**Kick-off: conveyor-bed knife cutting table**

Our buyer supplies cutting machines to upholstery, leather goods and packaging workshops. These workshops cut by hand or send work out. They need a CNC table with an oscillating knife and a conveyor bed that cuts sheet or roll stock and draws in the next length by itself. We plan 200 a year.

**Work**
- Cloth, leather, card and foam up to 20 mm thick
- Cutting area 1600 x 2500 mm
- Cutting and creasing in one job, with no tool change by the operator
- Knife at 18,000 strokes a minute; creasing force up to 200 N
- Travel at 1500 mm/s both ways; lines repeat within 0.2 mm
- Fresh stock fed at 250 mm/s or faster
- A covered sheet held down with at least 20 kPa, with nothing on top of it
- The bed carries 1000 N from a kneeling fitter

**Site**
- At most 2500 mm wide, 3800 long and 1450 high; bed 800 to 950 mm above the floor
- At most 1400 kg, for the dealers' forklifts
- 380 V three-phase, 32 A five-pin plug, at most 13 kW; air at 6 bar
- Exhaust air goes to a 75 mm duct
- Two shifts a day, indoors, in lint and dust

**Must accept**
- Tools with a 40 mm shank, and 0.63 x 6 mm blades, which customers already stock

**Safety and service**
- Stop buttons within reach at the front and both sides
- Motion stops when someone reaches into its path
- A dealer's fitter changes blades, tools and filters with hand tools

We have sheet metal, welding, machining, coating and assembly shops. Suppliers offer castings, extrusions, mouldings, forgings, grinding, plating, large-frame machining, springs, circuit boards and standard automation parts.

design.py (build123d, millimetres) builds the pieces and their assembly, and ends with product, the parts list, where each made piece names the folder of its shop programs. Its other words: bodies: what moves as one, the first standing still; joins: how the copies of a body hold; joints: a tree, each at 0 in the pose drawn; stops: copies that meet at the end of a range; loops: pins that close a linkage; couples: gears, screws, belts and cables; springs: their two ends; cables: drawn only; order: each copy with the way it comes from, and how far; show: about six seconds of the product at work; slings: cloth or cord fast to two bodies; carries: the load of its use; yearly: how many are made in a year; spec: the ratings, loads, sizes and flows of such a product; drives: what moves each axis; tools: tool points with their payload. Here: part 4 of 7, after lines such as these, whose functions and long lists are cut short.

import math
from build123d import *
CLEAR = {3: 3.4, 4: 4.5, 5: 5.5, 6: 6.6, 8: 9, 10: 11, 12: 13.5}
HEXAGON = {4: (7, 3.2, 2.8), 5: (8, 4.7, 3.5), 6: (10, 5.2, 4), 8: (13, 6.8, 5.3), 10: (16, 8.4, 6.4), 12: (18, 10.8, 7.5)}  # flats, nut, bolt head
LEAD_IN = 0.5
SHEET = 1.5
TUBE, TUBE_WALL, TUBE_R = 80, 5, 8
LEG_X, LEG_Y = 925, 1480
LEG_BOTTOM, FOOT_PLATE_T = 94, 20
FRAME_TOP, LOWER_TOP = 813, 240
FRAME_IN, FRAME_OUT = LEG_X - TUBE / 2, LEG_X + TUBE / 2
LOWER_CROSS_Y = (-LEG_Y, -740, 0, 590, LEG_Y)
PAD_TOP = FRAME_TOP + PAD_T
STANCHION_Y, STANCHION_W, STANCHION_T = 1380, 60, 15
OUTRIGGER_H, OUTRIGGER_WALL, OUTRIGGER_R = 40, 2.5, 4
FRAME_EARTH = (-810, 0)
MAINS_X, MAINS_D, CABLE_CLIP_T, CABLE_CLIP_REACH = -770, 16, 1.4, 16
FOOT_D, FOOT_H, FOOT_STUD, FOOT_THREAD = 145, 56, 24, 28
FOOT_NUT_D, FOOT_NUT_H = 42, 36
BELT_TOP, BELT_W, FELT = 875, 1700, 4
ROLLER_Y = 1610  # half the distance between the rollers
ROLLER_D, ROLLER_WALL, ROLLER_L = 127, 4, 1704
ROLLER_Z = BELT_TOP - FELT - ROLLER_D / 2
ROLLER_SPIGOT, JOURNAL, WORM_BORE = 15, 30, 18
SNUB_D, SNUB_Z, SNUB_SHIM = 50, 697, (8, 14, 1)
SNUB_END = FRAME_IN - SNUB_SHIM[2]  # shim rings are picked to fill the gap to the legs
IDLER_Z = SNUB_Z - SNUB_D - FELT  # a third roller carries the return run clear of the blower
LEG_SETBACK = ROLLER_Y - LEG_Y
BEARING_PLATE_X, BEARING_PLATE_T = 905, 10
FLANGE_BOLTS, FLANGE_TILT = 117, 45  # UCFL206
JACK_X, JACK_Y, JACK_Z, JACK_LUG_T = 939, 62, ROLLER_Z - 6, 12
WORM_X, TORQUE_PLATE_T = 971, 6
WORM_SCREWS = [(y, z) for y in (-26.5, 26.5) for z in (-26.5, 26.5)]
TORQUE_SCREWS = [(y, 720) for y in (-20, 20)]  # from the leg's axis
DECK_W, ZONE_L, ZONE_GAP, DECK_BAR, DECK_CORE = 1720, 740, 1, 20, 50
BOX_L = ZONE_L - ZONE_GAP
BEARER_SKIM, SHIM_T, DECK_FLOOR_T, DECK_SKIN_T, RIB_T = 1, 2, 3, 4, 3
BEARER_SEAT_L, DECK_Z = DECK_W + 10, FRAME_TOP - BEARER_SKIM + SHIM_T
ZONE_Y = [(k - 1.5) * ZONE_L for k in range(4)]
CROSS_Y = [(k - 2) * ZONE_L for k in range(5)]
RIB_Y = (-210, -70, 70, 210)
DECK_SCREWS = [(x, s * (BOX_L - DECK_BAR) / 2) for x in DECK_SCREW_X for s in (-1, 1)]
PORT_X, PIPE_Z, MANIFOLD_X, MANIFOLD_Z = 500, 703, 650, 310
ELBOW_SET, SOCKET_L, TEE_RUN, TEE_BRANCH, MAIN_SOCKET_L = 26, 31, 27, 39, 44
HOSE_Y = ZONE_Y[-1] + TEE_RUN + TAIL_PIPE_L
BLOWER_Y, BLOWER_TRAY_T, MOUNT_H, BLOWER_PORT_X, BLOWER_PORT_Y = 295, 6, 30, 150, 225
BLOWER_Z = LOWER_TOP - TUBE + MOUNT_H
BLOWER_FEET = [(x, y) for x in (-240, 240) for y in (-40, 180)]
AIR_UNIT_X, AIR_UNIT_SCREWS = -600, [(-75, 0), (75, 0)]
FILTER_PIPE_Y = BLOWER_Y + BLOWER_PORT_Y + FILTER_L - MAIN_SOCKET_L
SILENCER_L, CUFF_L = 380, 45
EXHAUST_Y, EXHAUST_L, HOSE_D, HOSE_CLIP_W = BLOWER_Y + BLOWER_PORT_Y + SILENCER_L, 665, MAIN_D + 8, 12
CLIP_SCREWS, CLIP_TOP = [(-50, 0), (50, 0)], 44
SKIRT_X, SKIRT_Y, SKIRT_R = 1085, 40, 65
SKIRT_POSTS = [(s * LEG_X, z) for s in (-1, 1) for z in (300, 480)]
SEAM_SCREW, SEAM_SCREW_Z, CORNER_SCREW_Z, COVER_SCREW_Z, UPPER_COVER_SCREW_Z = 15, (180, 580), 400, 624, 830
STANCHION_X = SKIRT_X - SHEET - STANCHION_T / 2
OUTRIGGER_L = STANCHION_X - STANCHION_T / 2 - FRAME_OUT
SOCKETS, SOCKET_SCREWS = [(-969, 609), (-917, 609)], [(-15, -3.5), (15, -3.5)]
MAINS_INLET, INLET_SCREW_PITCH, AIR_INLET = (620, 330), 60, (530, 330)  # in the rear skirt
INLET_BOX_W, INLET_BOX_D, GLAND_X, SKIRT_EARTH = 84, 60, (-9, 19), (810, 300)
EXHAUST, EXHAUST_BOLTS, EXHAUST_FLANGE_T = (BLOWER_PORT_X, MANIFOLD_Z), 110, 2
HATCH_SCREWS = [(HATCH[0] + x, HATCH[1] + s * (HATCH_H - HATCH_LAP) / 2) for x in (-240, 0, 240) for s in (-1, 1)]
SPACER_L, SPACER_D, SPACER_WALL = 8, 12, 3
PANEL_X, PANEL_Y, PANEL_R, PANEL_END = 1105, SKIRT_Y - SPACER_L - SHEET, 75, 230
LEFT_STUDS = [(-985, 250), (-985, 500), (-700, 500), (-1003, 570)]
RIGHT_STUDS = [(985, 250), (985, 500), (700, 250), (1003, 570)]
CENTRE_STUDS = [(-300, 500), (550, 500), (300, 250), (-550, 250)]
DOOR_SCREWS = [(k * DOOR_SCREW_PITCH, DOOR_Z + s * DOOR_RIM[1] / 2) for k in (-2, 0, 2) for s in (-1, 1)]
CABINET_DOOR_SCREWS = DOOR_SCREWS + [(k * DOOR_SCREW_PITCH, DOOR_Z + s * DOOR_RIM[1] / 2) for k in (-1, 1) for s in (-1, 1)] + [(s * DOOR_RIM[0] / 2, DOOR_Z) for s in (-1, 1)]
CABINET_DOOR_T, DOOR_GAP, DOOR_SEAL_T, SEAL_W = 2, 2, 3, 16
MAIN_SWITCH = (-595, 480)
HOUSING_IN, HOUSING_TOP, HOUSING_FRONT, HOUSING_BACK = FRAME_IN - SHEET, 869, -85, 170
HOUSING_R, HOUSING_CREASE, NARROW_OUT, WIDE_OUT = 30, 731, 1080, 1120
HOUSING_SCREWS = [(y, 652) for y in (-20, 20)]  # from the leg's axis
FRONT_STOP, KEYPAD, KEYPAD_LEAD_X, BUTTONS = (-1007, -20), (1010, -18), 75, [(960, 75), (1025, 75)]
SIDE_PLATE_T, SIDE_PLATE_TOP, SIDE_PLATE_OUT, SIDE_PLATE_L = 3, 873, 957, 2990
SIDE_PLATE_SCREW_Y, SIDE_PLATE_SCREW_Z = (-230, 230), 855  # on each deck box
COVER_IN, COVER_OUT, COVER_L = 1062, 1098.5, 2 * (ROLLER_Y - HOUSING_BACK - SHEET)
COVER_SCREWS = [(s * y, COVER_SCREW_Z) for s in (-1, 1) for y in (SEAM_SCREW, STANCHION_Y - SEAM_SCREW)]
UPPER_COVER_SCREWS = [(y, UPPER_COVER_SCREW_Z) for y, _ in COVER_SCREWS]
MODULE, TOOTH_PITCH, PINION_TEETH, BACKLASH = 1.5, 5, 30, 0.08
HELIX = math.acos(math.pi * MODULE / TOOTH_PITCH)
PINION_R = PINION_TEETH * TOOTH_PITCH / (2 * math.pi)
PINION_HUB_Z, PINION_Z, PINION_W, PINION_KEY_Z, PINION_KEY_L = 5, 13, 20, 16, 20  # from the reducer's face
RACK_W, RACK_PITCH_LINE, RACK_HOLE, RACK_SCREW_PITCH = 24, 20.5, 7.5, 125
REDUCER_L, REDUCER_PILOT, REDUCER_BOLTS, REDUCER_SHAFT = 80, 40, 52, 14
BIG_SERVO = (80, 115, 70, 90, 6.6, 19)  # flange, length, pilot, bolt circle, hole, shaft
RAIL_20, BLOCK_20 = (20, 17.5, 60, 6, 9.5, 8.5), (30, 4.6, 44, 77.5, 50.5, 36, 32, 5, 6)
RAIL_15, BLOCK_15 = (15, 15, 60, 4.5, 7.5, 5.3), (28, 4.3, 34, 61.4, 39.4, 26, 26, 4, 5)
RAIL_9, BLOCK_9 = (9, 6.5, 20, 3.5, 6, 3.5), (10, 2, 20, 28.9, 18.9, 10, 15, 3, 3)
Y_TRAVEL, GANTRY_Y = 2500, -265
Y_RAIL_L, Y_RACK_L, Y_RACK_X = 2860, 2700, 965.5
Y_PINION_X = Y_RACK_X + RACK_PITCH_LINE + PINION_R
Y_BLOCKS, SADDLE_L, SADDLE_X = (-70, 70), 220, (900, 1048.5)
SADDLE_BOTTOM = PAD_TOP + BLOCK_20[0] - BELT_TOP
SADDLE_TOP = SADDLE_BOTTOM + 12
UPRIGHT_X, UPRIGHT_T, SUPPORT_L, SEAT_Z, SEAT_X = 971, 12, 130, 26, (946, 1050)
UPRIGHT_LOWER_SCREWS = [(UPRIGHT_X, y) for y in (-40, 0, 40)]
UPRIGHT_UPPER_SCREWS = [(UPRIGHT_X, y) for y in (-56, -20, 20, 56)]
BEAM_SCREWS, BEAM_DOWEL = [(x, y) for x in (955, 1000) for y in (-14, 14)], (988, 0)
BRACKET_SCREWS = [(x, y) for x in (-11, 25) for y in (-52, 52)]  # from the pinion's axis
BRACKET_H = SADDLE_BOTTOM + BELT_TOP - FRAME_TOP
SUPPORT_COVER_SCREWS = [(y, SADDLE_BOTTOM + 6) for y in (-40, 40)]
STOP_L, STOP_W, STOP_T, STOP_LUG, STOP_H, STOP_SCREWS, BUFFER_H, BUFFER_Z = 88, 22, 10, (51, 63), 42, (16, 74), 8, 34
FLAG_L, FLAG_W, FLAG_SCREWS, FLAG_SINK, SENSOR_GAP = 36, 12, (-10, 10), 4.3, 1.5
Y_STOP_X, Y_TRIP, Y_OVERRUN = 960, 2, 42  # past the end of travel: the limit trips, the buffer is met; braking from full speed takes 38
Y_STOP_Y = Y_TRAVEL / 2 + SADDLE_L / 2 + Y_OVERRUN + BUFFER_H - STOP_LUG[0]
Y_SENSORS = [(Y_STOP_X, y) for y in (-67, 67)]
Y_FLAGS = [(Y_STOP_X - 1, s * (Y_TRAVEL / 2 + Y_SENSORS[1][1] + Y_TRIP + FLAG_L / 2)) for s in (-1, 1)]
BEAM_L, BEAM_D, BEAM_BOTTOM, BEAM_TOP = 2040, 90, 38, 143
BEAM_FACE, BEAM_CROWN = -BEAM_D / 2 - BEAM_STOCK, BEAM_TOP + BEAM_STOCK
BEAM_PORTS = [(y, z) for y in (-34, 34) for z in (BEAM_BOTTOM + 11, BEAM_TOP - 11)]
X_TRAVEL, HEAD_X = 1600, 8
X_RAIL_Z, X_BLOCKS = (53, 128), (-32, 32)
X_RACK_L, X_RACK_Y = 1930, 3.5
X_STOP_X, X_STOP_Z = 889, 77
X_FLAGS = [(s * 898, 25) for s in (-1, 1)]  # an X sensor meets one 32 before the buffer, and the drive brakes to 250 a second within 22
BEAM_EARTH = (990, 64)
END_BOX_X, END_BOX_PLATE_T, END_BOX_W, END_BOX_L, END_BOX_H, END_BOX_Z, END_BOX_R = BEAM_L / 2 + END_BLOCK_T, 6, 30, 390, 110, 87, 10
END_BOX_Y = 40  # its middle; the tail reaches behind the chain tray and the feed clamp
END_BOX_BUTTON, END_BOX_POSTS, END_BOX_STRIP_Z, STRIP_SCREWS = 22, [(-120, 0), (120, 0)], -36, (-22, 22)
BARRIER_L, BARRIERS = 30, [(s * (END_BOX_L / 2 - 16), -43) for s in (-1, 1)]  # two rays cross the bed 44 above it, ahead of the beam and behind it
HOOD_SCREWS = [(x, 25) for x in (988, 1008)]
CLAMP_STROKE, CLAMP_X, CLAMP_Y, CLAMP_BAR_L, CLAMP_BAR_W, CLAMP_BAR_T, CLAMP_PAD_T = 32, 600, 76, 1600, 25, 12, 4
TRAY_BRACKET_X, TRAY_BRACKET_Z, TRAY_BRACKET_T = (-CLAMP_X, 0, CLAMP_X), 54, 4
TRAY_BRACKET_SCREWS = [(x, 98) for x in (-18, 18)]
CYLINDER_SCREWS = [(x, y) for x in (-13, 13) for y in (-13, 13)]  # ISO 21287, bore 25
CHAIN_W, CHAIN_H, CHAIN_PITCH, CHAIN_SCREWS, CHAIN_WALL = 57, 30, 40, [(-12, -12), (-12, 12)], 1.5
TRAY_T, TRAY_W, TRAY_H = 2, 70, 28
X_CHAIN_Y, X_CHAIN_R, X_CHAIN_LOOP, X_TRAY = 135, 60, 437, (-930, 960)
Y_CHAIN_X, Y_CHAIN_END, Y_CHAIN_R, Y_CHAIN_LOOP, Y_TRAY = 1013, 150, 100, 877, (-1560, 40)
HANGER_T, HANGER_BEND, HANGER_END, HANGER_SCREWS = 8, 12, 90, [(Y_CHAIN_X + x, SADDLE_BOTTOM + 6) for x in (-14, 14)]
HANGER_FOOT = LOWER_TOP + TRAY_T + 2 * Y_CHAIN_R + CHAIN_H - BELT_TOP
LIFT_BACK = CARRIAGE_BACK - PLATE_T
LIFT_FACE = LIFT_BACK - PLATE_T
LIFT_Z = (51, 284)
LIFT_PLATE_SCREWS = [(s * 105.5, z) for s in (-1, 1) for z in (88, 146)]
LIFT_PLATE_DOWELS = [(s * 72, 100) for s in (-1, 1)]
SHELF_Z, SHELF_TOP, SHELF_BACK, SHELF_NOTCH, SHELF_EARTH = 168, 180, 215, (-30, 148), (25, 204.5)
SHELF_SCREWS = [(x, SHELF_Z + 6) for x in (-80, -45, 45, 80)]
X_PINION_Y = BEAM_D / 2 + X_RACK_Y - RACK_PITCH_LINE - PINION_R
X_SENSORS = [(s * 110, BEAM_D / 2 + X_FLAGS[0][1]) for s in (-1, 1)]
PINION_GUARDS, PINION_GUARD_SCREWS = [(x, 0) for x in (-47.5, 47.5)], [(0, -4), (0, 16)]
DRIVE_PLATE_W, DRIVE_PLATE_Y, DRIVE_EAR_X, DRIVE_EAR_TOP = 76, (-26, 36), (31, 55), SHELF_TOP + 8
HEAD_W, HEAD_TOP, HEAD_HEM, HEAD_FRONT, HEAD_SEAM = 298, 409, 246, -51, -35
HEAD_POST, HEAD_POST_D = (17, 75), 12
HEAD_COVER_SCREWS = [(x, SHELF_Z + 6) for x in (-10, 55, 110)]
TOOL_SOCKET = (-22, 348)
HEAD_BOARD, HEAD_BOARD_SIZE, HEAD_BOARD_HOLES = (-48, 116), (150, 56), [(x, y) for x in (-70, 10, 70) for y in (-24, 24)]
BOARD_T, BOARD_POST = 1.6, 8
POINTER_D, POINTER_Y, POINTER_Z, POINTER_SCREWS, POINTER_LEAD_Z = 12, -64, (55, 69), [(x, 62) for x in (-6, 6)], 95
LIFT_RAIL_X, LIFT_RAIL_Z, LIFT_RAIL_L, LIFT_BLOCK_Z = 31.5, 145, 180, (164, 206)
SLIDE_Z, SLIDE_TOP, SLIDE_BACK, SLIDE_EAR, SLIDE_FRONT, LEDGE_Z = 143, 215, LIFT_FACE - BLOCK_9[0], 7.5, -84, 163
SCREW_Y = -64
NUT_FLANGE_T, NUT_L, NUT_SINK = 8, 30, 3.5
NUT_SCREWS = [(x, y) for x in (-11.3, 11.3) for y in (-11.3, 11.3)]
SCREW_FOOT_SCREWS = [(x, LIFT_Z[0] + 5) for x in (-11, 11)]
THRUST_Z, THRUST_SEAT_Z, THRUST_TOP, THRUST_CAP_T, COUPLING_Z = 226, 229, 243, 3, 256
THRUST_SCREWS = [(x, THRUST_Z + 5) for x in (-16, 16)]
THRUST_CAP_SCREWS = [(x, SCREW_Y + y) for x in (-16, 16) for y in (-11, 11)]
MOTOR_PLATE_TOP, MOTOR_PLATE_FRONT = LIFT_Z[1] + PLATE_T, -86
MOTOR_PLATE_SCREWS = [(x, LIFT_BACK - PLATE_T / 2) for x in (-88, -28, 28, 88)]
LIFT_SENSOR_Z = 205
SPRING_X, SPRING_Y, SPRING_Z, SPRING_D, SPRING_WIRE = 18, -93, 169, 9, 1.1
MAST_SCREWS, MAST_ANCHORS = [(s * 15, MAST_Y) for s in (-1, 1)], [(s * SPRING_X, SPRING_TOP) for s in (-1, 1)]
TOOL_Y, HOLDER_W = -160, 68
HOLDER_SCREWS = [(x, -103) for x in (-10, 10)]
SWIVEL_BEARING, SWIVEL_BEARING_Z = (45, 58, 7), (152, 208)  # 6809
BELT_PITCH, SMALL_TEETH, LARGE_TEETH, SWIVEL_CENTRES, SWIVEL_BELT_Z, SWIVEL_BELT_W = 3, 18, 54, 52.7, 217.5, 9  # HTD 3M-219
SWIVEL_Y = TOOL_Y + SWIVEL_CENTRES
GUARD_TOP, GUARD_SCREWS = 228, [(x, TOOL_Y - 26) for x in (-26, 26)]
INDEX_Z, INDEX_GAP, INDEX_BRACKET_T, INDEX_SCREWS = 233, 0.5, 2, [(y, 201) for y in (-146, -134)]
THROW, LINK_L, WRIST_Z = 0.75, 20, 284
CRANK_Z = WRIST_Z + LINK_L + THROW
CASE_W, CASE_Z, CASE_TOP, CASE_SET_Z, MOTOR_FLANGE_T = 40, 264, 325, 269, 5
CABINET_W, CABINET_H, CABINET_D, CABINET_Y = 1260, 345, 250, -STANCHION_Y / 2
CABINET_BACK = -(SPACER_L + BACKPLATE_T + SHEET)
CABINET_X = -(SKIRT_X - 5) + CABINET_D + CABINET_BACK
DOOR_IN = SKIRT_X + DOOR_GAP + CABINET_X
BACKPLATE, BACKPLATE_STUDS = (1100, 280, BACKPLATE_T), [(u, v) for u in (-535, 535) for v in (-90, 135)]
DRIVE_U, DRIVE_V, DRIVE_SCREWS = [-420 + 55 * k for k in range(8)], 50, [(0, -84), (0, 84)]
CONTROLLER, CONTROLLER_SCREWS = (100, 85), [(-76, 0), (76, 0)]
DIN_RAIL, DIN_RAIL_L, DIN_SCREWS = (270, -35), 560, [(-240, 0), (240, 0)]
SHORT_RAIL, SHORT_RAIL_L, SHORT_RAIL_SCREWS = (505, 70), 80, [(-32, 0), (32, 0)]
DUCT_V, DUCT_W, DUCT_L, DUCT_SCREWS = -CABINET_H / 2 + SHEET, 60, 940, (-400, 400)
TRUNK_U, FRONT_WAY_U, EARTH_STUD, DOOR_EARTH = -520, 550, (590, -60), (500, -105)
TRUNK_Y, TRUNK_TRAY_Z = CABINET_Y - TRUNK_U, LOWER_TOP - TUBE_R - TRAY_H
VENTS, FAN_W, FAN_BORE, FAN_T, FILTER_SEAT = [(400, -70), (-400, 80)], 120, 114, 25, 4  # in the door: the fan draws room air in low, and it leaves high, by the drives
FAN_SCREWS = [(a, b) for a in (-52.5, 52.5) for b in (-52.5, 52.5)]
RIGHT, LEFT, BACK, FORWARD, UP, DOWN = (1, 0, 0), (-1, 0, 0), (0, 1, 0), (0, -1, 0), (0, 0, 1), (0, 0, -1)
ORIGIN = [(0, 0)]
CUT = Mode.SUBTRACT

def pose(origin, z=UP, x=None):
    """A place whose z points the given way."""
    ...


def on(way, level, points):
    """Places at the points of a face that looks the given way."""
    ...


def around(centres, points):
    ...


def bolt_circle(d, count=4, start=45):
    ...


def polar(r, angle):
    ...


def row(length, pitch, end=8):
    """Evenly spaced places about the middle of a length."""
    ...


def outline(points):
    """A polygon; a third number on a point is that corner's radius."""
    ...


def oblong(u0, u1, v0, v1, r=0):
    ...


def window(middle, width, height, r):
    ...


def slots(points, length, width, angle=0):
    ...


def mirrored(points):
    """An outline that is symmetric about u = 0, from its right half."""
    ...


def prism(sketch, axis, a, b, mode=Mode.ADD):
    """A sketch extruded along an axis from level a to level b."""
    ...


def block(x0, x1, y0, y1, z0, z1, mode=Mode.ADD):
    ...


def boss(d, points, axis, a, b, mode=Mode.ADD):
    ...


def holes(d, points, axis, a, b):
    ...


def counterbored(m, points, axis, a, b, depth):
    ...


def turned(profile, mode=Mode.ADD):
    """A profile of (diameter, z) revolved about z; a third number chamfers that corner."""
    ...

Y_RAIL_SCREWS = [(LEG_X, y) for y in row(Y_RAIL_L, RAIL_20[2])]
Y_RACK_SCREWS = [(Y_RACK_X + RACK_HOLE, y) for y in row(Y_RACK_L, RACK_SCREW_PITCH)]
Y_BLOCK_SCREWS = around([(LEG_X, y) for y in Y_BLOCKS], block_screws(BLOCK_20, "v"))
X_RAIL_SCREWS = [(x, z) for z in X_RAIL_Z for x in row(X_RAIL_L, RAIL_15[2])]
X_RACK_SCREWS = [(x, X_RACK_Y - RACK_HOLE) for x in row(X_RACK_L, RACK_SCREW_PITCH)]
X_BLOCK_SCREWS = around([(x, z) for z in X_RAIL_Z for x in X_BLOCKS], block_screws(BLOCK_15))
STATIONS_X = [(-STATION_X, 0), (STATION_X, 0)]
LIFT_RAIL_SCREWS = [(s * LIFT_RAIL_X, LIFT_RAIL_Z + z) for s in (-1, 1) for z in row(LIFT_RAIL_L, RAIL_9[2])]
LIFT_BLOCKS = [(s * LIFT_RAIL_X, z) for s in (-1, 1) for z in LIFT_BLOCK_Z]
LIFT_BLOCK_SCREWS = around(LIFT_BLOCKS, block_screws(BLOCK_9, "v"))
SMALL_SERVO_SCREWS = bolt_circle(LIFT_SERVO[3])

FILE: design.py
def make_tool_plug():
    with BuildPart() as plug:
        turned([(0, 8), (16, 8), (16, 2), (18.5, 2), (18.5, 11, LEAD_IN), (16, 11), (16, 26), (11, 30), (0, 30)])
    return plug.part


def make_data_socket():  # RJ45 coupler behind the skirt
    with BuildPart() as socket:
        prism(oblong(-20, 20, -11, 11, 4), "y", 0, 8)
        block(-11, 11, 8, 30, -11, 11)
        block(-8.8, 8.8, -SHEET, 0, -8.3, 8.3)
        block(-6, 6, -SHEET, 14, -4, 4.5, CUT)
        block(-2.5, 2.5, -SHEET, 14, -6.5, -4, CUT)
        holes(3, SOCKET_SCREWS, "y", 0, 8)
    return socket.part


def make_terminal_strip():
    with BuildPart() as strip:
        block(-27, 27, -8, 8, 0, 5)
        block(-17, 17, -8, 8, 5, 24)
        holes(CLEAR[3], [(x, 0) for x in STRIP_SCREWS], "z", 0, 5)
    return strip.part


def make_keypad():
    with BuildPart() as keypad:
        prism(oblong(-96, 96, -34, 34, 6), "z", 0, 4)
        prism(oblong(-84, 84, -22, 30, 3), "z", 3, 4, CUT)
        for x, y in [(x, y) for x in row(160, 26, 10) for y in (-8, 16)]:
            block(x - 9, x + 9, y - 8, y + 8, 3, 3.6)
        boss(18, [(KEYPAD_LEAD_X, 0)], "z", 0, -8)
    return keypad.part


def make_main_switch():
    with BuildPart() as switch:
        boss(22, ORIGIN, "z", 0, -24)
        prism(oblong(-32, 32, -32, 32, 5), "z", 0, 5)
        boss(48, ORIGIN, "z", 5, 16)
        prism(oblong(-6, 6, -26, 26, 4), "z", 16, 32)
    return switch.part


def make_switch_block():  # its slit collar grips the main switch's neck
    with BuildPart() as contacts:
        prism(oblong(-23, 23, -27, 27, 3), "z", -70, -24)
        boss(32, ORIGIN, "z", -24, -15)
        holes(22, ORIGIN, "z", -24, -15)
        block(-0.75, 0.75, 0, 17, -24, -15, CUT)
    return contacts.part


def make_sensor():  # inductive, M8 x 1; its face is on z = 0
    with BuildPart() as sensor:
        turned([(0, 0), (8, 0, LEAD_IN), (8, 26, LEAD_IN), (0, 26)])
    return sensor.part


def make_light_barrier():  # M12 x 1; its lens is on z = 0. The right box holds the emitters, the left the receivers
    with BuildPart() as sensor:
        turned([(0, 0.5), (9, 0.5), (9, 0), (12, 0, LEAD_IN), (12, BARRIER_L, LEAD_IN), (0, BARRIER_L)])
    return sensor.part


def make_pointer():
    with BuildPart() as pointer:
        turned([(0, 2), (6, 2), (6, 0), (POINTER_D, 0, LEAD_IN), (POINTER_D, 41, LEAD_IN), (0, 41)])
    return pointer.part


def make_knife_driver():  # potted module
    with BuildPart() as driver:
        prism(oblong(-14, 14, -22, 22, 2), "z", 0, 14)
        block(-10, 10, -22, -12, 14, 24)
    return driver.part


def make_servo_drive():  # book shape, with display, plugs and fins
    with BuildPart() as drive:
        block(-22, 22, -92, 92, 0, 3)
        block(-22, 10, -75, 75, 3, 160)
        for w in row(140, 20):
            block(10, 22, -75, 75, 78 + w, 82 + w)
        block(-19, 7, 45, 68, 159, 160, CUT)
        for v in (-55, -15, 20):
            block(-16, 0, v - 14, v + 14, 160, 172)
        holes(CLEAR[4], DRIVE_SCREWS, "z", 0, 3)
    return drive.part


def make_controller():
    with BuildPart() as controller:
        block(-83, 83, -55, 55, 0, 3)
        block(-68, 68, -55, 55, 3, 40)
        for v in (-45, 45):
            block(-60, 60, v - 6, v + 6, 40, 52)
        holes(CLEAR[4], CONTROLLER_SCREWS, "z", 0, 3)
    return controller.part


def make_din_rail(length, screws):  # EN 60715, 35 x 7.5
    with BuildPart() as rail:
        prism(outline([(13.5, 0), (13.5, 6.5), (17.5, 6.5), (17.5, 7.5), (12.5, 7.5), (12.5, 1), (-12.5, 1), (-12.5, 7.5), (-17.5, 7.5), (-17.5, 6.5), (-13.5, 6.5), (-13.5, 0)]), "x", -length / 2, length / 2)
        holes(CLEAR[4], screws, "z", 0, 1)
    return rail.part


def make_din_device(wide, high, deep):  # clips over the lips of the 35 rail
    with BuildPart() as device:
        prism(outline(mirrored([(17.5, 7.5), (17.5, 6.5), (16.9, 6.5), (18.5, 4), (high / 2, 4), (high / 2, 0.7 * deep), (0.28 * high, 0.7 * deep), (0.28 * high, deep)])), "x", -wide / 2, wide / 2)
        holes(6, [(u, s * 0.39 * high) for u in row(wide, 13, 4) for s in (-1, 1)], "z", 0.7 * deep, 0.7 * deep - 5)  # terminal screws
    return device.part


def make_duct():  # slotted, open upward
    half = DUCT_W / 2
    with BuildPart() as duct:
        block(-DUCT_L / 2, DUCT_L / 2, 0, 60, -half, half)
        block(-DUCT_L / 2, DUCT_L / 2, 2, 60, 2 - half, half - 2, CUT)
        with Locations((0, 42, 0)):
            with GridLocations(20, 1, int(DUCT_L / 20) - 1, 1):
                Box(9, 60, DUCT_W, mode=CUT)
        holes(CLEAR[4], [(u, 0) for u in DUCT_SCREWS], "y", 0, 2)
    return duct.part


def make_fan():  # the blades are drawn as struts
    with BuildPart() as fan:
        prism(window((0, 0), FAN_W, FAN_W, 6), "z", 0, FAN_T)
        holes(FAN_BORE, ORIGIN, "z", 0, FAN_T)
        boss(42, ORIGIN, "z", 1, FAN_T - 1)
        with Locations((0, 0, FAN_T / 2)):
            with PolarLocations(39, 7):
                Box(38, 18, 1.5, rotation=(40, 0, 0))
        holes(CLEAR[4], FAN_SCREWS, "z", 0, FAN_T)
    return fan.part


def make_fan_filter():  # its grille snaps off for a new mat; the mat is left out
    with BuildPart() as housing:
        prism(window((0, 0), FAN_W + 4, FAN_W + 4, 8), "z", 0, 10)
        holes(FAN_BORE, ORIGIN, "z", 0, 8)
        for v in row(FAN_BORE, 6):
            prism(slots([(0, v)], 2 * math.sqrt((FAN_BORE / 2 - 2) ** 2 - v ** 2) - 2, 4), "z", 8, 10, CUT)
        counterbored(4, FAN_SCREWS, "z", 10, 0, 10 - FILTER_SEAT)
    return housing.part


# ---------------------------------------------------------------- Datums

TURN = Rot(0, 0, 180)
SIDES = [Location(), TURN]  # right, left
FRONT, REAR = ENDS = [side * Pos(0, -ROLLER_Y, 0) for side in SIDES]  # under a roller's axis
LEG_POINTS = [(s * LEG_X, y) for s in (1, -1) for y in (-LEG_Y, 0, LEG_Y)]
ZONES = [Pos(0, y, DECK_Z) for y in ZONE_Y]
BLOWER = Pos(0, BLOWER_Y, BLOWER_Z)
CLIPS = [Pos(MANIFOLD_X, y, MANIFOLD_Z) for y in LOWER_CROSS_Y[2:4]]
AIR_UNIT = Pos(AIR_UNIT_X, LOWER_CROSS_Y[3], LOWER_TOP)
SKIRTS = [side * Pos(SKIRT_X, s * STANCHION_Y / 2, 0) for side in SIDES for s in (-1, 1)]  # the last covers the cabinet
CABINET = pose((CABINET_X, CABINET_Y, LOWER_TOP + CABINET_H / 2), LEFT, FORWARD)
ROLLER_ENDS = [end * pose((s * ROLLER_L / 2, 0, ROLLER_Z), (s, 0, 0)) for end in ENDS for s in (1, -1)]  # the first is driven
FLANGE_UNITS = [end * pose((s * (BEARING_PLATE_X + BEARING_PLATE_T), 0, ROLLER_Z), (s, 0, 0), (0, *polar(s, -math.radians(FLANGE_TILT)))) for end in ENDS for s in (1, -1)]
SNUBS = [*[end * pose((0, LEG_SETBACK, SNUB_Z), RIGHT) for end in ENDS], pose((0, 0, IDLER_Z), RIGHT)]  # front, rear, middle
Y_RACKS = [side * pose((Y_RACK_X, 0, PAD_TOP), UP, BACK) for side in SIDES]
Y_CHAIN = pose((Y_CHAIN_X, Y_CHAIN_END, LOWER_TOP + TRAY_T), UP, BACK)
GANTRY = Pos(0, GANTRY_Y, BELT_TOP)  # on the belt, under the middle of the beam
SUPPORTS = [GANTRY * side for side in SIDES]
END_BOXES = [support * Pos(END_BOX_X, 0, END_BOX_Z) for support in SUPPORTS]
BOX_RIMS = [Pos(0, END_BOX_Y, 0) * box for box in END_BOXES]
X_RACK = GANTRY * Pos(0, X_RACK_Y, BEAM_TOP)
X_CHAIN = GANTRY * Pos(0, X_CHAIN_Y, TRAY_BRACKET_Z + TRAY_BRACKET_T + TRAY_T)
CYLINDERS = [GANTRY * Pos(s * CLAMP_X, CLAMP_Y, TRAY_BRACKET_Z + TRAY_BRACKET_T) for s in (-1, 1)]
HEAD = GANTRY * Pos(HEAD_X, -BEAM_D / 2, 0)  # on the belt, under the beam's face
STATIONS = [HEAD * Pos(x, 0, 0) for x, _ in STATIONS_X]
CREASER, KNIFE = TOOLS = [station * Pos(0, TOOL_Y, 0) for station in STATIONS]
SPINDLES = [station * Pos(0, SCREW_Y, 0) for station in STATIONS]
SWIVELS = [station * Pos(0, SWIVEL_Y, 0) for station in STATIONS]
CRANK = KNIFE * pose((0, 0, CRANK_Z), BACK)
BIG_END = CRANK * Pos(0, THROW, 0)
KNIFE_MOTOR = KNIFE * pose((0, -CASE_W / 2 - MOTOR_FLANGE_T, CRANK_Z), BACK)
DRIVES = [Pos(s * Y_PINION_X, GANTRY_Y, FRAME_TOP) for s in (1, -1)] + [HEAD * pose((0, X_PINION_Y, SHELF_TOP), DOWN, LEFT)]  # the reducers' faces
STOPS = [side * pose((Y_STOP_X, s * Y_STOP_Y, PAD_TOP), UP, (0, s, 0)) for side in SIDES for s in (-1, 1)] + [GANTRY * pose((s * X_STOP_X, BEAM_FACE, X_STOP_Z), FORWARD, (s, 0, 0)) for s in (-1, 1)]
FLAGS = [side * pose((*at, PAD_TOP), UP, BACK) for side in SIDES for at in Y_FLAGS] + [GANTRY * Pos(*at, BEAM_CROWN) for at in X_FLAGS]


def within(datums, *places):
    """The places, repeated in each datum."""
    return [datum * place for datum in datums for place in places]


def spot(datum, *xyz):
    """A point of a datum, in the machine's coordinates."""
    return [round(c, 3) for c in (datum * Pos(*xyz or (0, 0, 0))).position]


def heading(datum, *xyz):
    """A direction of a datum, in the machine's coordinates."""
    return [round(c, 6) + 0 for c in (datum * Pos(*xyz or UP)).position - datum.position]


def meshed(drive, rack):
    """A drive's datum, turned until a tooth of its pinion stands in a gap of the rack."""
    middle = (rack.inverse() * drive * Pos(0, 0, PINION_Z + PINION_W / 2)).position
    off = math.remainder((middle.Z - RACK_W / 2) * math.tan(HELIX) - middle.X, TOOTH_PITCH)
    return pose(drive.position, heading(drive), heading(rack, math.sin(off / PINION_R), math.cos(off / PINION_R), 0))


def box_fittings(z):
    return within(BOX_RIMS, *[pose((END_BOX_PLATE_T + END_BOX_W / 2, s * END_BOX_L / 2, z), (0, s, 0)) for s in (-1, 1)])


PINIONS = [meshed(drive, rack) for drive, rack in zip(DRIVES, [*Y_RACKS, X_RACK])]
BEHIND = pose((0, 0, -SHEET), DOWN)  # a nut at the back of a sheet
STOP_BUTTONS = [FRONT * Pos(*FRONT_STOP, HOUSING_TOP), *box_fittings(END_BOX_BUTTON)]
PUSH_BUTTONS = within([FRONT], *on(UP, HOUSING_TOP, BUTTONS))
SWITCH = SKIRTS[3] * pose((0, *MAIN_SWITCH), RIGHT)
TOOL_SOCKETS = [HEAD * pose((s * HEAD_W / 2, *TOOL_SOCKET), (s, 0, 0)) for s in (-1, 1)]
PANEL_STUDS = within([FRONT], *on(BACK, PANEL_Y + SHEET, LEFT_STUDS + RIGHT_STUDS + CENTRE_STUDS)) + within([REAR], *on(BACK, PANEL_Y + SHEET, LEFT_STUDS + RIGHT_STUDS))
PLATE_STUDS = within([CABINET], *on(UP, CABINET_BACK + SHEET, BACKPLATE_STUDS))
EARTH_POINTS = within([CABINET], Pos(*EARTH_STUD, CABINET_BACK + SHEET), pose((*EARTH_STUD, SKIRT_X - SHEET + CABINET_X), DOWN),
                      pose((*DOOR_EARTH, DOOR_IN), DOWN)) + within([REAR], *on(BACK, SKIRT_Y + SHEET, [SKIRT_EARTH]))  # studs on the cabinet, its skirt and its door, and on the rear skirt
BONDS = [Pos(0, -LEG_Y, LOWER_TOP) * Pos(*FRAME_EARTH), *within([GANTRY], *on(BACK, BEAM_D / 2, [BEAM_EARTH])), HEAD * Pos(*SHELF_EARTH, SHELF_TOP),
         Pos(0, LEG_Y, LOWER_TOP) * Pos(*FRAME_EARTH)]  # earth screws in the frame's front, the beam, the carriage and the frame's rear
MAINS_SEAT, AIR_SEAT, EXHAUST_SEAT = within([REAR], *on(FORWARD, SKIRT_Y, [MAINS_INLET, AIR_INLET, EXHAUST]))
GLANDS = within([MAINS_SEAT], *on(DOWN, -SHEET - INLET_BOX_D, [(x, 0) for x in GLAND_X]))
CABLE_CLIP = Pos(MAINS_X, LOWER_CROSS_Y[3], LOWER_TOP)
VENT_SEATS = within([CABINET], *on(UP, DOOR_IN + CABINET_DOOR_T, VENTS))  # on the door's outer face
INDEXES = [tool * pose((s * HOLDER_W / 2, 0, INDEX_Z), (s, 0, 0)) for tool, s in zip(TOOLS, (-1, 1))]
DIN_SIZE = {"Branch breaker": (54, 82, 76), "Breaker": (54, 82, 76), "Contactor": (45, 84, 96), "Safety relay": (22.5, 98, 114), "Power supply": (85, 124, 128),
            "Terminals": (104, 56, 50), "Earth terminals": (52, 56, 50), "Motor breaker": (45, 90, 78)}
DIN_ROW = {"Branch breaker": [-252], "Breaker": [-197], "Contactor": [-145, -95, -45], "Safety relay": [0], "Power supply": [65], "Terminals": [170], "Earth terminals": [249]}  # along the rail
DIN_SEATS = {name: around([DIN_RAIL], [(u, 0) for u in along]) for name, along in DIN_ROW.items()} | {"Motor breaker": [SHORT_RAIL]}


def on_rail(name):
    return within([CABINET], *on(UP, 0, DIN_SEATS[name]))


# ---------------------------------------------------------------- Places

PLACES = {
    # Frame
    "Corner leg": within(SIDES, Pos(LEG_X, -LEG_Y, 0), Pos(LEG_X, LEG_Y, 0)),
    "Middle leg": within(SIDES, Pos(LEG_X, 0, 0)),
    "Upper side tube": within(SIDES, *[Pos(LEG_X, s * LEG_Y / 2, FRAME_TOP - TUBE / 2) for s in (-1, 1)]),
    "Lower side tube": within(SIDES, *[Pos(LEG_X, s * LEG_Y / 2, LOWER_TOP - TUBE / 2) for s in (-1, 1)]),
    "Deck bearer": [Pos(0, y, FRAME_TOP - TUBE / 2) for y in CROSS_Y],
    "Lower cross tube": [Pos(0, y, LOWER_TOP - TUBE / 2) for y in LOWER_CROSS_Y],
    "Rail pad": within(SIDES, Pos(0, 0, FRAME_TOP)),
    "Mirrored rail pad": within(SIDES, Pos(0, 0, FRAME_TOP)),
    "Foot plate": on(UP, LEG_BOTTOM, LEG_POINTS),
    "Bearing plate": within([FRONT], Pos(BEARING_PLATE_X, 0, 0), Pos(-BEARING_PLATE_X - BEARING_PLATE_T, 0, 0)),
    "Tension plate": within([REAR], Pos(BEARING_PLATE_X, 0, 0), Pos(-BEARING_PLATE_X - BEARING_PLATE_T, 0, 0)),
    "Jack lug": within([REAR], *[pose((s * JACK_X, JACK_Y, JACK_Z), BACK, (s, 0, 0)) for s in (1, -1)]),
    "Outrigger": [*within(SIDES, *[Pos(FRAME_OUT, y, LOWER_TOP - OUTRIGGER_H / 2) for y in (-STANCHION_Y, 0, STANCHION_Y)]), Pos(FRAME_OUT, -STANCHION_Y / 2, LOWER_TOP - OUTRIGGER_H / 2)],
    "Tube plug": on(RIGHT, FRAME_OUT + OUTRIGGER_L, [(-STANCHION_Y / 2, LOWER_TOP - OUTRIGGER_H / 2)]),
    "Stanchion": within(SIDES, *[Pos(STANCHION_X, y, 0) for y in (-STANCHION_Y, 0, STANCHION_Y)]),
    "Skirt post": within(ENDS, *on(FORWARD, LEG_SETBACK - TUBE / 2, SKIRT_POSTS)),
    "Blower tray": [Pos(0, BLOWER_Y, LOWER_TOP - TUBE)],
    "Y chain tray": [Y_CHAIN * Pos(0, 0, -TRAY_T)],
    "Trunk tray": [Pos(0, TRUNK_Y, TRUNK_TRAY_Z)],
    "Foot": on(UP, 0, LEG_POINTS),
    "Foot nut": on(UP, LEG_BOTTOM - FOOT_NUT_H, LEG_POINTS),
    "Foot stud": on(UP, FOOT_H - FOOT_THREAD + 121, LEG_POINTS),
    # Vacuum deck, pipes and air
    "Deck shim": [Pos(0, y, FRAME_TOP - BEARER_SKIM) for y in CROSS_Y],
    "Deck floor": ZONES,
    "Deck cross bar": within(ZONES, *[Pos(0, s * (BOX_L - DECK_BAR) / 2, DECK_FLOOR_T) for s in (-1, 1)]),
    "Deck side bar": within(ZONES, *within(SIDES, Pos((DECK_W - DECK_BAR) / 2, 0, DECK_FLOOR_T))),
    "Deck rib": within(ZONES, *[Pos(0, y, DECK_FLOOR_T) for y in RIB_Y]),
    "Deck skin": within(ZONES, Pos(0, 0, DECK_FLOOR_T + DECK_CORE)),
    "Deck screw": within(ZONES, *on(UP, DECK_FLOOR_T + DECK_CORE, DECK_SCREWS)),
    "Deck flange": within(ZONES, Pos(PORT_X, 0, 0)),
    "Elbow": [place for y in ZONE_Y for place in (Pos(PORT_X, y, PIPE_Z), pose((LEG_X, y, PIPE_Z), DOWN, LEFT), pose((LEG_X, y, MANIFOLD_Z), UP, LEFT))],
    "Cross pipe": on(RIGHT, PORT_X + ELBOW_SET, [(y, PIPE_Z) for y in ZONE_Y]),
    "Drop pipe": on(UP, MANIFOLD_Z + ELBOW_SET, [(LEG_X, y) for y in ZONE_Y]),
    "Zone valve": [Pos((LEG_X - ELBOW_SET + MANIFOLD_X + TEE_BRANCH) / 2, y, MANIFOLD_Z) for y in ZONE_Y],
    "Tee": [Pos(MANIFOLD_X, y, MANIFOLD_Z) for y in ZONE_Y],
    "Manifold pipe": [pose((MANIFOLD_X, y + TEE_RUN, MANIFOLD_Z), BACK) for y in ZONE_Y[:-1]],
    "Tail pipe": [pose((MANIFOLD_X, ZONE_Y[-1] + TEE_RUN, MANIFOLD_Z), BACK)],
    "Relief valve": [pose((MANIFOLD_X, ZONE_Y[0] - TEE_RUN, MANIFOLD_Z), FORWARD)],
    "Pipe cradle": within(CLIPS, Rot(180, 0, 0)),
    "Pipe clamp": CLIPS,
    "Pipe clamp screw": within(CLIPS, *on(UP, CLIP_TOP, CLIP_SCREWS)),
    "Suction hose": [Pos((MANIFOLD_X + BLOWER_PORT_X) / 2, HOSE_Y, MANIFOLD_Z)],
    "Filter pipe": [pose((BLOWER_PORT_X, FILTER_PIPE_Y, MANIFOLD_Z), BACK)],
    "Filter": [BLOWER * pose((BLOWER_PORT_X, BLOWER_PORT_Y, MANIFOLD_Z - BLOWER_Z), BACK)],
    "Silencer": [BLOWER * pose((-BLOWER_PORT_X, BLOWER_PORT_Y, MANIFOLD_Z - BLOWER_Z), BACK)],
    "Exhaust hose": [pose((-BLOWER_PORT_X, EXHAUST_Y, MANIFOLD_Z), BACK)],
    "Hose clip": [pose((-BLOWER_PORT_X, EXHAUST_Y + y, MANIFOLD_Z), BACK, LEFT) for y in (CUFF_L / 2, EXHAUST_L - CUFF_L / 2)],
    "Exhaust outlet": [EXHAUST_SEAT],
    "Outlet screw": within([EXHAUST_SEAT], *on(UP, EXHAUST_FLANGE_T, bolt_circle(EXHAUST_BOLTS))),
    "Outlet nut": within([EXHAUST_SEAT], *on(DOWN, -SHEET, bolt_circle(EXHAUST_BOLTS))),
    "Blower": [BLOWER],
    "Blower mount": within([BLOWER], *on(UP, -MOUNT_H, BLOWER_FEET)),
    "Blower screw": within([BLOWER], *on(DOWN, -MOUNT_H - BLOWER_TRAY_T, BLOWER_FEET), *on(UP, 6, BLOWER_FEET)),
    "Air unit": [AIR_UNIT],
    "Air unit screw": within([AIR_UNIT], *on(UP, 5, AIR_UNIT_SCREWS)),
    # Conveyor
    "Roller tube": within(ENDS, pose((-ROLLER_L / 2, 0, ROLLER_Z), RIGHT)),
    "Roller end": ROLLER_ENDS,
    "Drive shaft": ROLLER_ENDS[:1],
    "Stub shaft": ROLLER_ENDS[1:],
    "Flange unit": FLANGE_UNITS,
    "Flange insert": FLANGE_UNITS,
    "Insert screw": within(FLANGE_UNITS, pose((0, JOURNAL / 2 + 5.99, 35.2), BACK)),
    "Flange washer": within(FLANGE_UNITS, *on(UP, 14, bolt_circle(FLANGE_BOLTS, 2, 0))),
    "Flange bolt": within(FLANGE_UNITS, *on(UP, 16.5, bolt_circle(FLANGE_BOLTS, 2, 0))),

    "Flange nut washer": within(FLANGE_UNITS, *on(DOWN, -BEARING_PLATE_T, bolt_circle(FLANGE_BOLTS, 2, 0))),
    "Flange nut": within(FLANGE_UNITS, *on(DOWN, -BEARING_PLATE_T - 2.5, bolt_circle(FLANGE_BOLTS, 2, 0))),
    "Jack screw": within([REAR], *on(FORWARD, 40 + HEXAGON[10][2], [(s * JACK_X, JACK_Z) for s in (1, -1)])),
    "Jack nut": within([REAR], *on(FORWARD, JACK_Y, [(s * JACK_X, JACK_Z) for s in (1, -1)])),
    "Snub axle": SNUBS,
    "Snub shell": SNUBS,
    "Snub shim": within(SNUBS, *[pose((0, 0, s * SNUB_END), (0, 0, s)) for s in (1, -1)]),
    "Snub screw": within(SNUBS, *[pose((0, 0, s * (FRAME_IN + TUBE_WALL)), (0, 0, s)) for s in (1, -1)]),
    "Felt belt": [Location()],
    "Torque plate": [FRONT * Pos(FRAME_OUT, 0, 0)],
    "Feed gearbox": [FRONT * Pos(WORM_X, 0, ROLLER_Z)],
    "Feed output": [FRONT * pose((WORM_X, 0, ROLLER_Z), RIGHT)],
    "Feed key": [FRONT * pose((WORM_X + 30, WORM_BORE / 2 - 3.5, ROLLER_Z), RIGHT)],
    "Gearbox screw": within([FRONT], *on(LEFT, FRAME_OUT, around([(0, ROLLER_Z)], WORM_SCREWS))),
    "Torque plate screw": within([FRONT], *on(RIGHT, WORM_X, around([(LEG_SETBACK, 0)], TORQUE_SCREWS))),
    # Skirts, panels and housings
    "Front skirt": [FRONT],
    "Socket plate": [FRONT],
    "Blank plate": [FRONT],
    "Rear skirt": [REAR],
    "Filter hatch": [REAR],
    "Tray": ENDS,
    "Tray cheek": within(ENDS, Pos(HOUSING_IN, 0, 0), Pos(-FRAME_IN, 0, 0)),
    "Side skirt": SKIRTS[:3],
    "Cabinet skirt": SKIRTS[3:],
    "Seam screw": within(SIDES, *on(RIGHT, SKIRT_X, [(y + s * SEAM_SCREW, z) for y in (-STANCHION_Y, 0, STANCHION_Y) for s in (-1, 1) for z in SEAM_SCREW_Z])),
    "Side door": SKIRTS[:3],
    "Cabinet door": [SKIRTS[3] * Pos(DOOR_GAP, 0, 0)],
    "Door seal": SKIRTS[3:],
    "Door nut": within(SKIRTS[:3], *on(LEFT, -SHEET, DOOR_SCREWS)) + within(SKIRTS[3:], *on(LEFT, -SHEET, CABINET_DOOR_SCREWS)) + within([REAR], *on(BACK, SKIRT_Y + SHEET, HATCH_SCREWS)),
    "Door screw": within(SKIRTS[:3], *on(RIGHT, SHEET, DOOR_SCREWS)) + within(SKIRTS[3:], *on(RIGHT, DOOR_GAP + CABINET_DOOR_T, CABINET_DOOR_SCREWS)) + within([REAR], *on(FORWARD, SKIRT_Y - SHEET, HATCH_SCREWS)),
    "Left panel": ENDS,
    "Right panel": ENDS,
    "Centre panel": [FRONT],
    "Panel stud": PANEL_STUDS,
    "Panel spacer": PANEL_STUDS,
    "Panel washer": within(PANEL_STUDS, Pos(0, 0, SPACER_L + SHEET)),
    "Panel nut": within(PANEL_STUDS, Pos(0, 0, SPACER_L + SHEET + 1)),
    "Corner spacer": within(SIDES, *on(RIGHT, SKIRT_X, [(s * (STANCHION_Y + SEAM_SCREW), CORNER_SCREW_Z) for s in (-1, 1)])),
    "Corner screw": within(SIDES, *on(RIGHT, PANEL_X, [(s * (STANCHION_Y + SEAM_SCREW), CORNER_SCREW_Z) for s in (-1, 1)])),
    "Left housing": [FRONT],
    "Right housing": [FRONT],
    "Rear housing": within([REAR], Pos(FRAME_IN, 0, 0), Pos(SHEET - NARROW_OUT, 0, 0)),
    "Inner cheek": within([FRONT], Pos(HOUSING_IN, 0, 0), Pos(-FRAME_IN, 0, 0)),
    "Outer cheek": within([FRONT], Pos(WIDE_OUT - SHEET, 0, 0), Pos(-NARROW_OUT, 0, 0)),
    "Rear inner cheek": within([REAR], Pos(HOUSING_IN, 0, 0), Pos(-FRAME_IN, 0, 0)),
    "Rear outer cheek": within([REAR], Pos(NARROW_OUT - SHEET, 0, 0), Pos(-NARROW_OUT, 0, 0)),
    "Housing screw": within(ENDS, *[place for s in (1, -1) for place in on((-s, 0, 0), s * HOUSING_IN, around([(LEG_SETBACK, 0)], HOUSING_SCREWS))]),
    "Side plate": SIDES,
    "Side plate screw": within(SIDES, *on(RIGHT, DECK_W / 2 + SIDE_PLATE_T, [(zone + y, SIDE_PLATE_SCREW_Z) for zone in ZONE_Y for y in SIDE_PLATE_SCREW_Y])),
    "Left hand side cover": SIDES,
    "Right hand side cover": SIDES,
    "Side cover cap": within(SIDES, Pos(0, -COVER_L / 2 - SHEET, 0), Pos(0, COVER_L / 2, 0)),
    "Side cover spacer": within(SIDES, *on(RIGHT, SKIRT_X, COVER_SCREWS)),
    "Upper cover spacer": within(SIDES, *on(RIGHT, SKIRT_X - SHEET, UPPER_COVER_SCREWS)),
    "Side cover screw": within(SIDES, *on(RIGHT, COVER_OUT, COVER_SCREWS + UPPER_COVER_SCREWS)),
    # Y axis
    "Y rail": within(SIDES, pose((LEG_X, 0, PAD_TOP), UP, BACK)),
    "Y rail screw": within(SIDES, *on(UP, PAD_TOP + RAIL_20[1] - RAIL_20[5], Y_RAIL_SCREWS)),
    "Y block": within(SUPPORTS, *[pose((LEG_X, y, PAD_TOP - BELT_TOP), UP, BACK) for y in Y_BLOCKS]),
    "Y rack": Y_RACKS,
    "Y rack screw": within(SIDES, *on(UP, PAD_TOP + RACK_W - 8, Y_RACK_SCREWS)),
    "End stop": STOPS,
    "Buffer": within(STOPS, pose((STOP_LUG[0], 0, BUFFER_Z), LEFT)),
    "Stop screw": within(STOPS, *on(UP, STOP_T - 6, [(x, 0) for x in STOP_SCREWS])),
    "Limit flag": FLAGS,
    "Flag screw": within(FLAGS, *on(UP, STOP_T - FLAG_SINK, [(x, 0) for x in FLAG_SCREWS])),
    "Saddle": SUPPORTS,
    "Saddle screw": within(SUPPORTS, *on(UP, SADDLE_TOP - 5.3, Y_BLOCK_SCREWS)),
    "Upright": SUPPORTS,
    "Upright foot screw": within(SUPPORTS, *on(DOWN, SADDLE_BOTTOM + 6.5, UPRIGHT_LOWER_SCREWS)),
    "Upright head screw": within(SUPPORTS, *on(UP, BEAM_BOTTOM - 6.5, UPRIGHT_UPPER_SCREWS)),
    "Beam seat": SUPPORTS,
    "Beam screw": within(SUPPORTS, *on(DOWN, SEAT_Z + 6.5, BEAM_SCREWS)),
    "Beam dowel": within(SUPPORTS, Pos(*BEAM_DOWEL, SEAT_Z + 1)),
    "Support cover": SUPPORTS,
    "Support cover screw": within(SUPPORTS, *on(RIGHT, SADDLE_X[1] + SHEET, SUPPORT_COVER_SCREWS)),
    "Drive bracket": within(SUPPORTS, Pos(Y_PINION_X, 0, SADDLE_BOTTOM - BRACKET_H)),
    "Drive bracket washer": within(SUPPORTS, *on(DOWN, SADDLE_BOTTOM - BRACKET_H, around([(Y_PINION_X, 0)], BRACKET_SCREWS))),
    "Drive bracket screw": within(SUPPORTS, *on(DOWN, SADDLE_BOTTOM - BRACKET_H - 1.6, around([(Y_PINION_X, 0)], BRACKET_SCREWS))),
    "Y sensor": within(SUPPORTS, *on(UP, PAD_TOP + STOP_T + SENSOR_GAP - BELT_TOP, Y_SENSORS)),
    "Y sensor nut": within(SUPPORTS, *on(DOWN, SADDLE_BOTTOM, Y_SENSORS)),
    # Rack drives: Y right, Y left, X
    "Reducer case": DRIVES,
    "Reducer output": PINIONS,
    "Reducer input": DRIVES,
    "Reducer screw": within(DRIVES, *on(UP, 5.7, bolt_circle(REDUCER_BOLTS))),
    "Axis servo": within(DRIVES, Pos(0, 0, -REDUCER_L)),
    "Axis rotor": within(DRIVES, Pos(0, 0, -REDUCER_L)),
    "Axis servo screw": within(DRIVES, *on(DOWN, -REDUCER_L - 8, bolt_circle(BIG_SERVO[3]))),
    "Pinion": PINIONS,
    "Pinion key": within(PINIONS, Pos(REDUCER_SHAFT / 2 - 3, 0, PINION_KEY_Z)),
    "Pinion washer": within(PINIONS, Pos(0, 0, PINION_Z + PINION_W - 5)),
    "Pinion screw": within(PINIONS, Pos(0, 0, PINION_Z + PINION_W - 0.5)),
    # Beam
    "Beam": [GANTRY],
    "X rail": within([GANTRY], *on(FORWARD, -BEAM_D / 2, [(0, z) for z in X_RAIL_Z])),
    "X rail screw": within([GANTRY], *on(FORWARD, RAIL_15[5] - RAIL_15[1] - BEAM_D / 2, X_RAIL_SCREWS)),
    "X rack": [X_RACK],
    "X rack screw": within([GANTRY], *on(UP, BEAM_TOP + RACK_W - 8, X_RACK_SCREWS)),
    "End block": within([GANTRY], Pos(BEAM_L / 2, 0, 0), Pos(-END_BOX_X, 0, 0)),
    "End box plate": within([GANTRY], Pos(END_BOX_X, 0, END_BOX_Z), Pos(-END_BOX_X - END_BOX_PLATE_T, 0, END_BOX_Z)),
    "End box band": within(BOX_RIMS, Pos(END_BOX_PLATE_T, 0, 0), Pos(END_BOX_PLATE_T, 0, 0) * Rot(180, 0, 0)),
    "End box screw": within(SUPPORTS, *on(RIGHT, END_BOX_X + END_BOX_PLATE_T, BEAM_PORTS)),
    "Lid post": within(BOX_RIMS, *on(RIGHT, END_BOX_PLATE_T, END_BOX_POSTS)),
    "End box lid": within(BOX_RIMS, Pos(END_BOX_PLATE_T + END_BOX_W, 0, 0)),
    "End box lid screw": within(BOX_RIMS, *on(RIGHT, END_BOX_PLATE_T + END_BOX_W + SHEET, END_BOX_POSTS)),
    "Terminal strip": within(END_BOXES, pose((END_BOX_PLATE_T, 0, END_BOX_STRIP_Z), RIGHT)),
    "Strip screw": within(END_BOXES, *on(RIGHT, END_BOX_PLATE_T + 5, [(y, END_BOX_STRIP_Z) for y in STRIP_SCREWS])),
    "Cable hood": [GANTRY],
    "Beam spacer": within([GANTRY], *on(UP, BEAM_CROWN, HOOD_SCREWS)),
    "Hood screw": within([GANTRY], *on(UP, BEAM_CROWN + SPACER_L + SHEET, HOOD_SCREWS)),
    "Tray bracket": within([GANTRY], *[Pos(x, 0, 0) for x in TRAY_BRACKET_X]),
    "Tray bracket screw": within([GANTRY], *on(BACK, BEAM_D / 2 + TRAY_BRACKET_T, around([(x, 0) for x in TRAY_BRACKET_X], TRAY_BRACKET_SCREWS))),
    "X chain tray": [X_CHAIN * Pos(0, 0, -TRAY_T)],
    "Chain hanger": [GANTRY],
    "Hanger screw": within([GANTRY], *on(BACK, SADDLE_L / 2 + HANGER_T, HANGER_SCREWS)),
    "X chain": [X_CHAIN],
    "Y chain": [Y_CHAIN],
    "X chain screw": [*within([X_CHAIN], *on(UP, CHAIN_WALL, CHAIN_SCREWS)), *within([X_CHAIN * Pos(HEAD_X, 0, 2 * X_CHAIN_R)], *on(UP, CHAIN_WALL, CHAIN_SCREWS))],
    "Y chain screw": [*within([Y_CHAIN], *on(UP, CHAIN_WALL, CHAIN_SCREWS)), *within([GANTRY * pose((Y_CHAIN_X, HANGER_END, HANGER_FOOT), DOWN, BACK)], *on(UP, CHAIN_WALL, CHAIN_SCREWS))],
    "Chain nut": [*within([Y_CHAIN], *on(DOWN, -TRAY_T, CHAIN_SCREWS)), *within([X_CHAIN], *on(DOWN, -TRAY_T - TRAY_BRACKET_T, CHAIN_SCREWS))],
    # Feed clamp
    "Clamp cylinder": CYLINDERS,
    "Clamp rod": CYLINDERS,
    "Cylinder screw": within(CYLINDERS, *on(DOWN, -TRAY_BRACKET_T, CYLINDER_SCREWS)),
    "Clamp bar": [GANTRY * Pos(0, CLAMP_Y, CLAMP_STROKE + CLAMP_PAD_T)],
    "Clamp pad": within([GANTRY], *[Pos(s * x, CLAMP_Y, CLAMP_STROKE) for s in (-1, 1) for x in (145, 435, 725)]),
    "Clamp bar screw": within([GANTRY], *on(DOWN, CLAMP_STROKE + CLAMP_PAD_T, [(s * CLAMP_X, CLAMP_Y) for s in (-1, 1)])),
    # Carriage
    "X block": within([HEAD], *on(FORWARD, 0, [(x, z) for z in X_RAIL_Z for x in X_BLOCKS])),
    "Carriage plate": [HEAD],
    "Carriage screw": within([HEAD], *on(FORWARD, LIFT_BACK + 4.3, X_BLOCK_SCREWS)),
    "Carriage shelf": [HEAD],
    "Shelf screw": within([HEAD], *on(FORWARD, LIFT_BACK + 5.3, SHELF_SCREWS)),
    "X drive plate": [HEAD],
    "Pinion guard": within([HEAD], *on(UP, 0, PINION_GUARDS)),
    "Drive plate washer": within([HEAD], *on(UP, DRIVE_EAR_TOP, around(PINION_GUARDS, PINION_GUARD_SCREWS))),
    "Pinion guard screw": within([HEAD], *on(UP, DRIVE_EAR_TOP + 1, around(PINION_GUARDS, PINION_GUARD_SCREWS))),
    "X sensor": within([HEAD], *on(UP, BEAM_CROWN + STOP_T + SENSOR_GAP, X_SENSORS)),
    "X sensor nut": within([HEAD], *on(DOWN, SHELF_Z, X_SENSORS)),
    "Lift plate": [HEAD],
    "Lift plate screw": within([HEAD], *on(FORWARD, LIFT_FACE + 3, LIFT_PLATE_SCREWS)),
    "Lift plate dowel": within([HEAD], *on(FORWARD, LIFT_BACK + 9, LIFT_PLATE_DOWELS)),
    "Motor plate": [HEAD],
    "Motor plate screw": within([HEAD], *on(UP, MOTOR_PLATE_TOP, MOTOR_PLATE_SCREWS)),
    "Pointer clamp": [HEAD],
    "Pointer": [HEAD * Pos(0, POINTER_Y, POINTER_Z[0] - 13)],
    "Pointer set screw": [HEAD * pose((POINTER_D / 2 + 5, POINTER_Y, sum(POINTER_Z) / 2), RIGHT)],
    "Pointer screw": within([HEAD], *on(BACK, LIFT_BACK - 4, POINTER_SCREWS)),
    "Head board": [HEAD * Pos(*HEAD_BOARD, SHELF_TOP + BOARD_POST)],
    "Head board post": within([HEAD], *on(UP, SHELF_TOP, around([HEAD_BOARD], HEAD_BOARD_HOLES))),
    "Head board screw": within([HEAD], *on(UP, SHELF_TOP + BOARD_POST + BOARD_T, around([HEAD_BOARD], HEAD_BOARD_HOLES))),
    "Head post": [HEAD * Pos(*HEAD_POST, SHELF_TOP)],
    "Head post screw": [HEAD * pose((*HEAD_POST, SHELF_Z), DOWN)],
    "Head cover": [HEAD],
    "Lift cover": [HEAD],
    "Head lid": [HEAD],
    "Head cover screw": within([HEAD], *on(BACK, SHELF_BACK + SHEET, HEAD_COVER_SCREWS)),
    "Lid thumb screw": [HEAD * Pos(*HEAD_POST, HEAD_TOP)],
    "Tool socket": TOOL_SOCKETS,
    "Tool socket nut": within(TOOL_SOCKETS, BEHIND),
    "Socket cap": TOOL_SOCKETS[:1],
    "Tool plug": TOOL_SOCKETS[1:],
    # Tool stations: left, right
    "Lift rail": within(STATIONS, *[pose((s * LIFT_RAIL_X, LIFT_FACE, LIFT_RAIL_Z), FORWARD, UP) for s in (-1, 1)]),
    "Lift rail screw": within(STATIONS, *on(FORWARD, LIFT_FACE + RAIL_9[5] - RAIL_9[1], LIFT_RAIL_SCREWS)),
    "Lift block": within(STATIONS, *[pose((x, LIFT_FACE, z), FORWARD, UP) for x, z in LIFT_BLOCKS]),
    "Lift slide": STATIONS,
    "Slide screw": within(STATIONS, *on(FORWARD, SLIDE_BACK - SLIDE_EAR, LIFT_BLOCK_SCREWS)),
    "Ball screw": SPINDLES,
    "Ball nut": within(SPINDLES, Pos(0, 0, SLIDE_TOP)),
    "Ball nut screw": within(SPINDLES, *on(UP, SLIDE_TOP + NUT_FLANGE_T - NUT_SINK, NUT_SCREWS)),
    "Thrust block": STATIONS,
    "Thrust block screw": within(STATIONS, *on(BACK, LIFT_BACK, THRUST_SCREWS)),
    "Thrust bearing outer ring": within(SPINDLES, Pos(0, 0, THRUST_SEAT_Z), Pos(0, 0, THRUST_SEAT_Z + 7)),
    "Thrust bearing inner ring": within(SPINDLES, Pos(0, 0, THRUST_SEAT_Z), Pos(0, 0, THRUST_SEAT_Z + 7)),
    "Thrust cap": STATIONS,
    "Thrust cap screw": within(STATIONS, *on(UP, THRUST_TOP + THRUST_CAP_T, THRUST_CAP_SCREWS)),
    "Screw lock nut": within(SPINDLES, Pos(0, 0, THRUST_TOP)),
    "Screw foot": STATIONS,
    "Screw foot screw": within(STATIONS, *on(BACK, LIFT_BACK - 4, SCREW_FOOT_SCREWS)),
    "Foot bearing outer ring": within(SPINDLES, Pos(0, 0, LIFT_Z[0] + 3)),
    "Foot bearing inner ring": within(SPINDLES, Pos(0, 0, LIFT_Z[0] + 3)),
    "Coupling": within(SPINDLES, Pos(0, 0, COUPLING_Z)),
    "Lift servo": within(SPINDLES, pose((0, 0, MOTOR_PLATE_TOP), DOWN, LEFT)),
    "Lift rotor": within(SPINDLES, pose((0, 0, MOTOR_PLATE_TOP), DOWN, LEFT)),
    "Lift servo screw": within(SPINDLES, *on(UP, MOTOR_PLATE_TOP + 5, SMALL_SERVO_SCREWS)),
    "Lift sensor": within(STATIONS, pose((0, LIFT_FACE - 0.5, LIFT_SENSOR_Z), BACK)),
    "Lift sensor nut": within(STATIONS, pose((0, LIFT_BACK, LIFT_SENSOR_Z), BACK)),
    "Spring mast": [HEAD],
    "Mast screw": within([HEAD], *on(DOWN, LIFT_Z[1], MAST_SCREWS)),
    "Lift spring": within([HEAD], *on(UP, SPRING_Z + 2, [(x, SPRING_Y) for x, _ in MAST_ANCHORS])),
    "Spring anchor": [station * pose((s * HOLDER_W / 2, SPRING_Y, SPRING_Z), (s, 0, 0)) for station, s in zip(STATIONS, (1, -1))]
    + within([HEAD], *on(FORWARD, MOTOR_PLATE_FRONT, MAST_ANCHORS)),
    "Tool holder": STATIONS,
    "Holder screw": within(STATIONS, *on(DOWN, SLIDE_Z + 6.5, HOLDER_SCREWS)),
    "Swivel bearing outer ring": within(TOOLS, *[Pos(0, 0, z) for z in SWIVEL_BEARING_Z]),
    "Swivel bearing inner ring": within(TOOLS, *[Pos(0, 0, z) for z in SWIVEL_BEARING_Z]),
    "Sleeve": TOOLS,
    "Sleeve nut": within(TOOLS, Pos(0, 0, SWIVEL_BEARING_Z[0] - 7.5)),
    "Ring nut": TOOLS,
    "Sleeve pulley": within(TOOLS, Pos(0, 0, SLIDE_TOP)),
    "Swivel belt": within(TOOLS, Pos(0, 0, SWIVEL_BELT_Z)),
    "Motor pulley": within(SWIVELS, Pos(0, 0, SWIVEL_BELT_Z)),
    "Pulley screw": within(SWIVELS, pose((0, -8, SWIVEL_BELT_Z + SWIVEL_BELT_W + 4.5), FORWARD)),
    "Belt guard": STATIONS,
    "Guard screw": within(STATIONS, *on(UP, GUARD_TOP, GUARD_SCREWS)),
    "Motor bridge": STATIONS,
